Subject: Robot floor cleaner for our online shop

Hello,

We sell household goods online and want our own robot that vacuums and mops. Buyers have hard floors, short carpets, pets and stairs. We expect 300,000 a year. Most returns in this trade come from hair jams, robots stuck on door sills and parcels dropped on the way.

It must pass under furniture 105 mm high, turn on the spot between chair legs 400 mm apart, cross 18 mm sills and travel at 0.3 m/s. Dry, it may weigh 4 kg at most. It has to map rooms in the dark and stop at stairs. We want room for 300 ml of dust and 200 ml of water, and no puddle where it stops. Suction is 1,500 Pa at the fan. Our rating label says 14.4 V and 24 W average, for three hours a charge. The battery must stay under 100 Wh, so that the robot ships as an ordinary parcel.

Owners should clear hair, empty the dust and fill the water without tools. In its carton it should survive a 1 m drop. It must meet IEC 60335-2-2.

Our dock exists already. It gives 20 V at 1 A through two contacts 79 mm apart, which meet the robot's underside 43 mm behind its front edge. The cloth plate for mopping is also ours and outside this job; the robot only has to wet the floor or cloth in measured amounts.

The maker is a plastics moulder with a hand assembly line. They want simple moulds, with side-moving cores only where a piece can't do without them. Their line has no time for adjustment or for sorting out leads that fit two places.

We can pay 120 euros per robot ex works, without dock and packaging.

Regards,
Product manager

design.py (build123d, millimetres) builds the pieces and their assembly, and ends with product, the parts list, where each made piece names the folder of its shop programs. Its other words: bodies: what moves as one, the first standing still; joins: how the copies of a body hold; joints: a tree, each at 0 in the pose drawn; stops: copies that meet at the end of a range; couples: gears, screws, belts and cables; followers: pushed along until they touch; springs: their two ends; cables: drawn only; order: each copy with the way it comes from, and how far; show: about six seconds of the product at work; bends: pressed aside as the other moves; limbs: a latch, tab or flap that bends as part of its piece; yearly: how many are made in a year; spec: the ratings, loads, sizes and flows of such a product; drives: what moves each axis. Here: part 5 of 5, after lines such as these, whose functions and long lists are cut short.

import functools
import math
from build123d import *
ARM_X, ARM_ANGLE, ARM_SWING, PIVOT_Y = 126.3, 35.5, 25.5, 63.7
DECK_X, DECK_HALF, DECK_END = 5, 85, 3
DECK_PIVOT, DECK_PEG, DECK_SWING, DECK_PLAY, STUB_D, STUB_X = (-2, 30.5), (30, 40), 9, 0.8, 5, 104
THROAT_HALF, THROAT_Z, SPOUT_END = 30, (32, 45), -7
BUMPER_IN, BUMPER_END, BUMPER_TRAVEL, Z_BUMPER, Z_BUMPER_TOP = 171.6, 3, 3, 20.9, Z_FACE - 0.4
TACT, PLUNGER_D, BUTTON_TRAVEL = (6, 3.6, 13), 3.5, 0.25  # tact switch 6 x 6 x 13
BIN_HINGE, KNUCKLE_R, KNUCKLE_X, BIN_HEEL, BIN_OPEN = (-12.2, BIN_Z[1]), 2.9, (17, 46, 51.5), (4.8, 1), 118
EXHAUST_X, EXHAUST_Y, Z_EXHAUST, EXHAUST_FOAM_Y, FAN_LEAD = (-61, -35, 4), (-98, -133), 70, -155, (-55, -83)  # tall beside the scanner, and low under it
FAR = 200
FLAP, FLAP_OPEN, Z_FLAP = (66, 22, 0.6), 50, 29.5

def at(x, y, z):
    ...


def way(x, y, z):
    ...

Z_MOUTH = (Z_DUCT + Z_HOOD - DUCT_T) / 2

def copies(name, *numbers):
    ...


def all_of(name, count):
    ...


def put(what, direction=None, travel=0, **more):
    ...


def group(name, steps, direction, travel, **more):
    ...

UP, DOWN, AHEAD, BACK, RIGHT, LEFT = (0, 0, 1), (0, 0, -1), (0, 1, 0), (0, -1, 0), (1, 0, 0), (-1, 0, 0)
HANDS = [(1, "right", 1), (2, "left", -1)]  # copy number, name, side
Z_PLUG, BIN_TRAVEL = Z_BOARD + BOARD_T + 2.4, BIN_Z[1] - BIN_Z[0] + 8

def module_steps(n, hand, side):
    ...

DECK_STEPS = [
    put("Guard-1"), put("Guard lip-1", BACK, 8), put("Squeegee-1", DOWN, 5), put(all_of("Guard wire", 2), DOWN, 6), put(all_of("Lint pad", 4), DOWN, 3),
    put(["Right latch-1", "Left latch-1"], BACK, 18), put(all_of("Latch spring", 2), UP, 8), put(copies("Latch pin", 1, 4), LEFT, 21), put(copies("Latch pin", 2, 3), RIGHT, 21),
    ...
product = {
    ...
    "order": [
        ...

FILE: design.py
        *[put([f"Microswitch-{n}", f"Switch lever-{n}"], UP, 6) for n in (1, 2)], put(all_of("Switch screw", 2), UP, 15),
        *[put([f"{hand.title()} side gearmotor-1", f"{hand.title()} side shaft-1"], DOWN, 50) for _, hand, _ in HANDS], put(all_of("Side drive screw", 6), DOWN, 20),
        *group("caster", [put("Caster fork-1"), put("Caster stem-1", DOWN, 45), put("Caster roller-1", DOWN, 24), put("Caster axle-1", LEFT, 36), put("Caster washer-1", UP, 18), put("Caster clip-1", UP, 5)], DOWN, 42),
        *group("deck", DECK_STEPS, UP, 72),
        *[step for n, hand, s in HANDS for step in [
            *group(f"{hand} module", module_steps(n, hand, s), UP, 110),
            *group(f"{hand} carrier", [put(f"{hand.title()} carrier-1"), put([f"Microswitch-{n + 2}", f"Switch lever-{n + 2}"], UP, 6), put(f"Lift switch screw-{n}", UP, 13)], UP, 42)]],
        put(all_of("Carrier screw", 6), UP, 26), put(all_of("Wheel spring", 2), UP, 12),
        put("Fan cushion-1", UP, 40), put(["Fan housing-1", "Fan impeller-1"], UP, 36),
        *group("duct", [put("Duct hood-1"), put("Exhaust foam-1", DOWN, 20), put("Duct base-1", DOWN, 5), put("Fan cushion-2", DOWN, 4), put("Duct gasket-1", AHEAD, 4)], UP, 24),
        put(all_of("Duct screw", 3), UP, 14), put(["Scanner base-1", "Scanner head-1"], UP, 16), put(all_of("Scanner screw", 4), UP, 14),
        put("Pump-1", UP, 20), put(all_of("Pump screw", 2), UP, 20), put("Suction hose-1", AHEAD, 7), put("Delivery hose-1", UP, 50),
        put("Tank catch-1", UP, 14), put("Catch screw-1", UP, 10), put("Speaker-1", UP, 6),
        put("Ballast plate-1", UP, 26),
        put("Bumper leaf-1", UP, 22), put("Leaf screw-1", UP, 16),
        *group("board", [put("Main board-1"), put(["Start switch-1", "Start plunger-1"], UP, 6)], UP, 10), put(all_of("Board screw", 5), UP, 9), put("Button-1", UP, 6),
        *group("bumper", [put("Bumper-1"), put("Bumper window-1", AHEAD, 10)], UP, 60), put("Bumper strip-1", DOWN, 16), put(all_of("Strip screw", 8), DOWN, 16),
        *group("top", [
            put("Top shell-1"), put("Lid magnet-2", UP, 10), put("Power switch-1", UP, 28),
            *group("lid", [put("Lid-1"), put("Lid magnet-1", DOWN, 5), put("Lid pin-1", RIGHT, 13), put("Lid pin-2", LEFT, 13)], UP, 8),
            put("Face plate-1", UP, 5), put("Turret cap-1", UP, 6), put(all_of("Turret screw", 3), DOWN, 14)], UP, 46),
        put(all_of("Shell screw", 6), DOWN, 62),
        *group("bin", [
            put("Bin-1"), put("Sensor magnet-1", DOWN, 5), put("Bin flap-1", path=[way(0, -3, 0), way(0, 0, 45)]), *group("filter", [put("Filter-1"), put("Filter gasket-1", BACK, 5), put("Prefilter-1", AHEAD, 5)], UP, 42),
            *group("bin lid", [put("Bin lid-1"), put("Bin seal-1", DOWN, 6)], UP, 25, turn={"at": at(0, *BIN_HINGE), "axis": way(*LEFT), "angle": 90}), put("Bin pin-1", RIGHT, 17), put("Bin pin-2", LEFT, 17), put("Bin handle-1", UP, 10),
        ], UP, BIN_TRAVEL, aside={part: way(0, 0, FAR) for part in ["Lid-1", "Lid magnet-1", *all_of("Lid pin", 2)]}),  # with the lid open
        put("Battery cushion-1", DOWN, 44), put("Battery-1", DOWN, 44),
        *group("cover", [put("Bottom cover-1"), put("Battery cushion-2", UP, 14)], DOWN, 56), put(all_of("Cover screw", 8), DOWN, 18),
        *[step for n, hand, _ in HANDS for step in group(f"{hand} side brush", [put([f"{hand.title()} brush core-1", *copies("Bristle tuft", 3 * n - 2, 3 * n - 1, 3 * n)]), put(f"Side brush-{n}", in_place="poured")], DOWN, 20)],
        *group("tank", [put("Tank tray-1"), put("Outlet valve-1", AHEAD, 7), put("Strainer-1", UP, 9), put("Tank top-1", UP, 5), put("Fill plug-1", UP, 8), put("Sensor magnet-2", UP, 5), put("Vent valve-1", DOWN, 5), put("Valve plate-1", DOWN, 5), put(all_of("Valve screw", 2), DOWN, 10)], BACK, 115),
        put(["Rating label-1", "Maker label-1"], DOWN, 5),
    ],
    "show": [
        {"move": {"button": BUTTON_TRAVEL}, "seconds": 0.2},
        {"move": {"button": 0, "right arm": ARM_SWING, "left arm": ARM_SWING, "deck float": DECK_SWING, "scanner": 360}, "seconds": 1},
        {"move": {"deck float": 0, "scanner": 540}, "seconds": 0.5},
        {"move": {"right wheel": 360, "left wheel": 360, "right side brush": 720, "left side brush": 720, "roller": 1440, "caster roller": 980, "scanner": 1440, "fan": 2160}, "seconds": 2.5, "steady": True},
        {"move": {"bumper": BUMPER_TRAVEL, "scanner": 1550}, "seconds": 0.3},
        {"move": {"bumper": 0, "right wheel": 180, "left wheel": 540, "caster swivel": 90, "right side brush": 1080, "left side brush": 1080, "roller": 2160, "scanner": 2160, "fan": 3240}, "seconds": 1.4, "steady": True},
        {"move": {"right arm": 0, "left arm": 0, "caster swivel": 0}, "seconds": 0.8},
    ],
    "spec": {
        "grams": 3500,  # dry, without dock or mop plate: an estimate from its modules
        "volts": 14.4, "watts": 24, "run_hours": 3,
        "flows": [{"of": "air", "bar": 0.015, "in": at(DECK_X, SPOUT_END + 12, sum(THROAT_Z) / 2), "out": at(EXHAUST_X[1], EXHAUST_FOAM_Y - 5, Z_MOUTH), "open": {"bin flap": FLAP_OPEN}, "bore": 6}],
    },
}
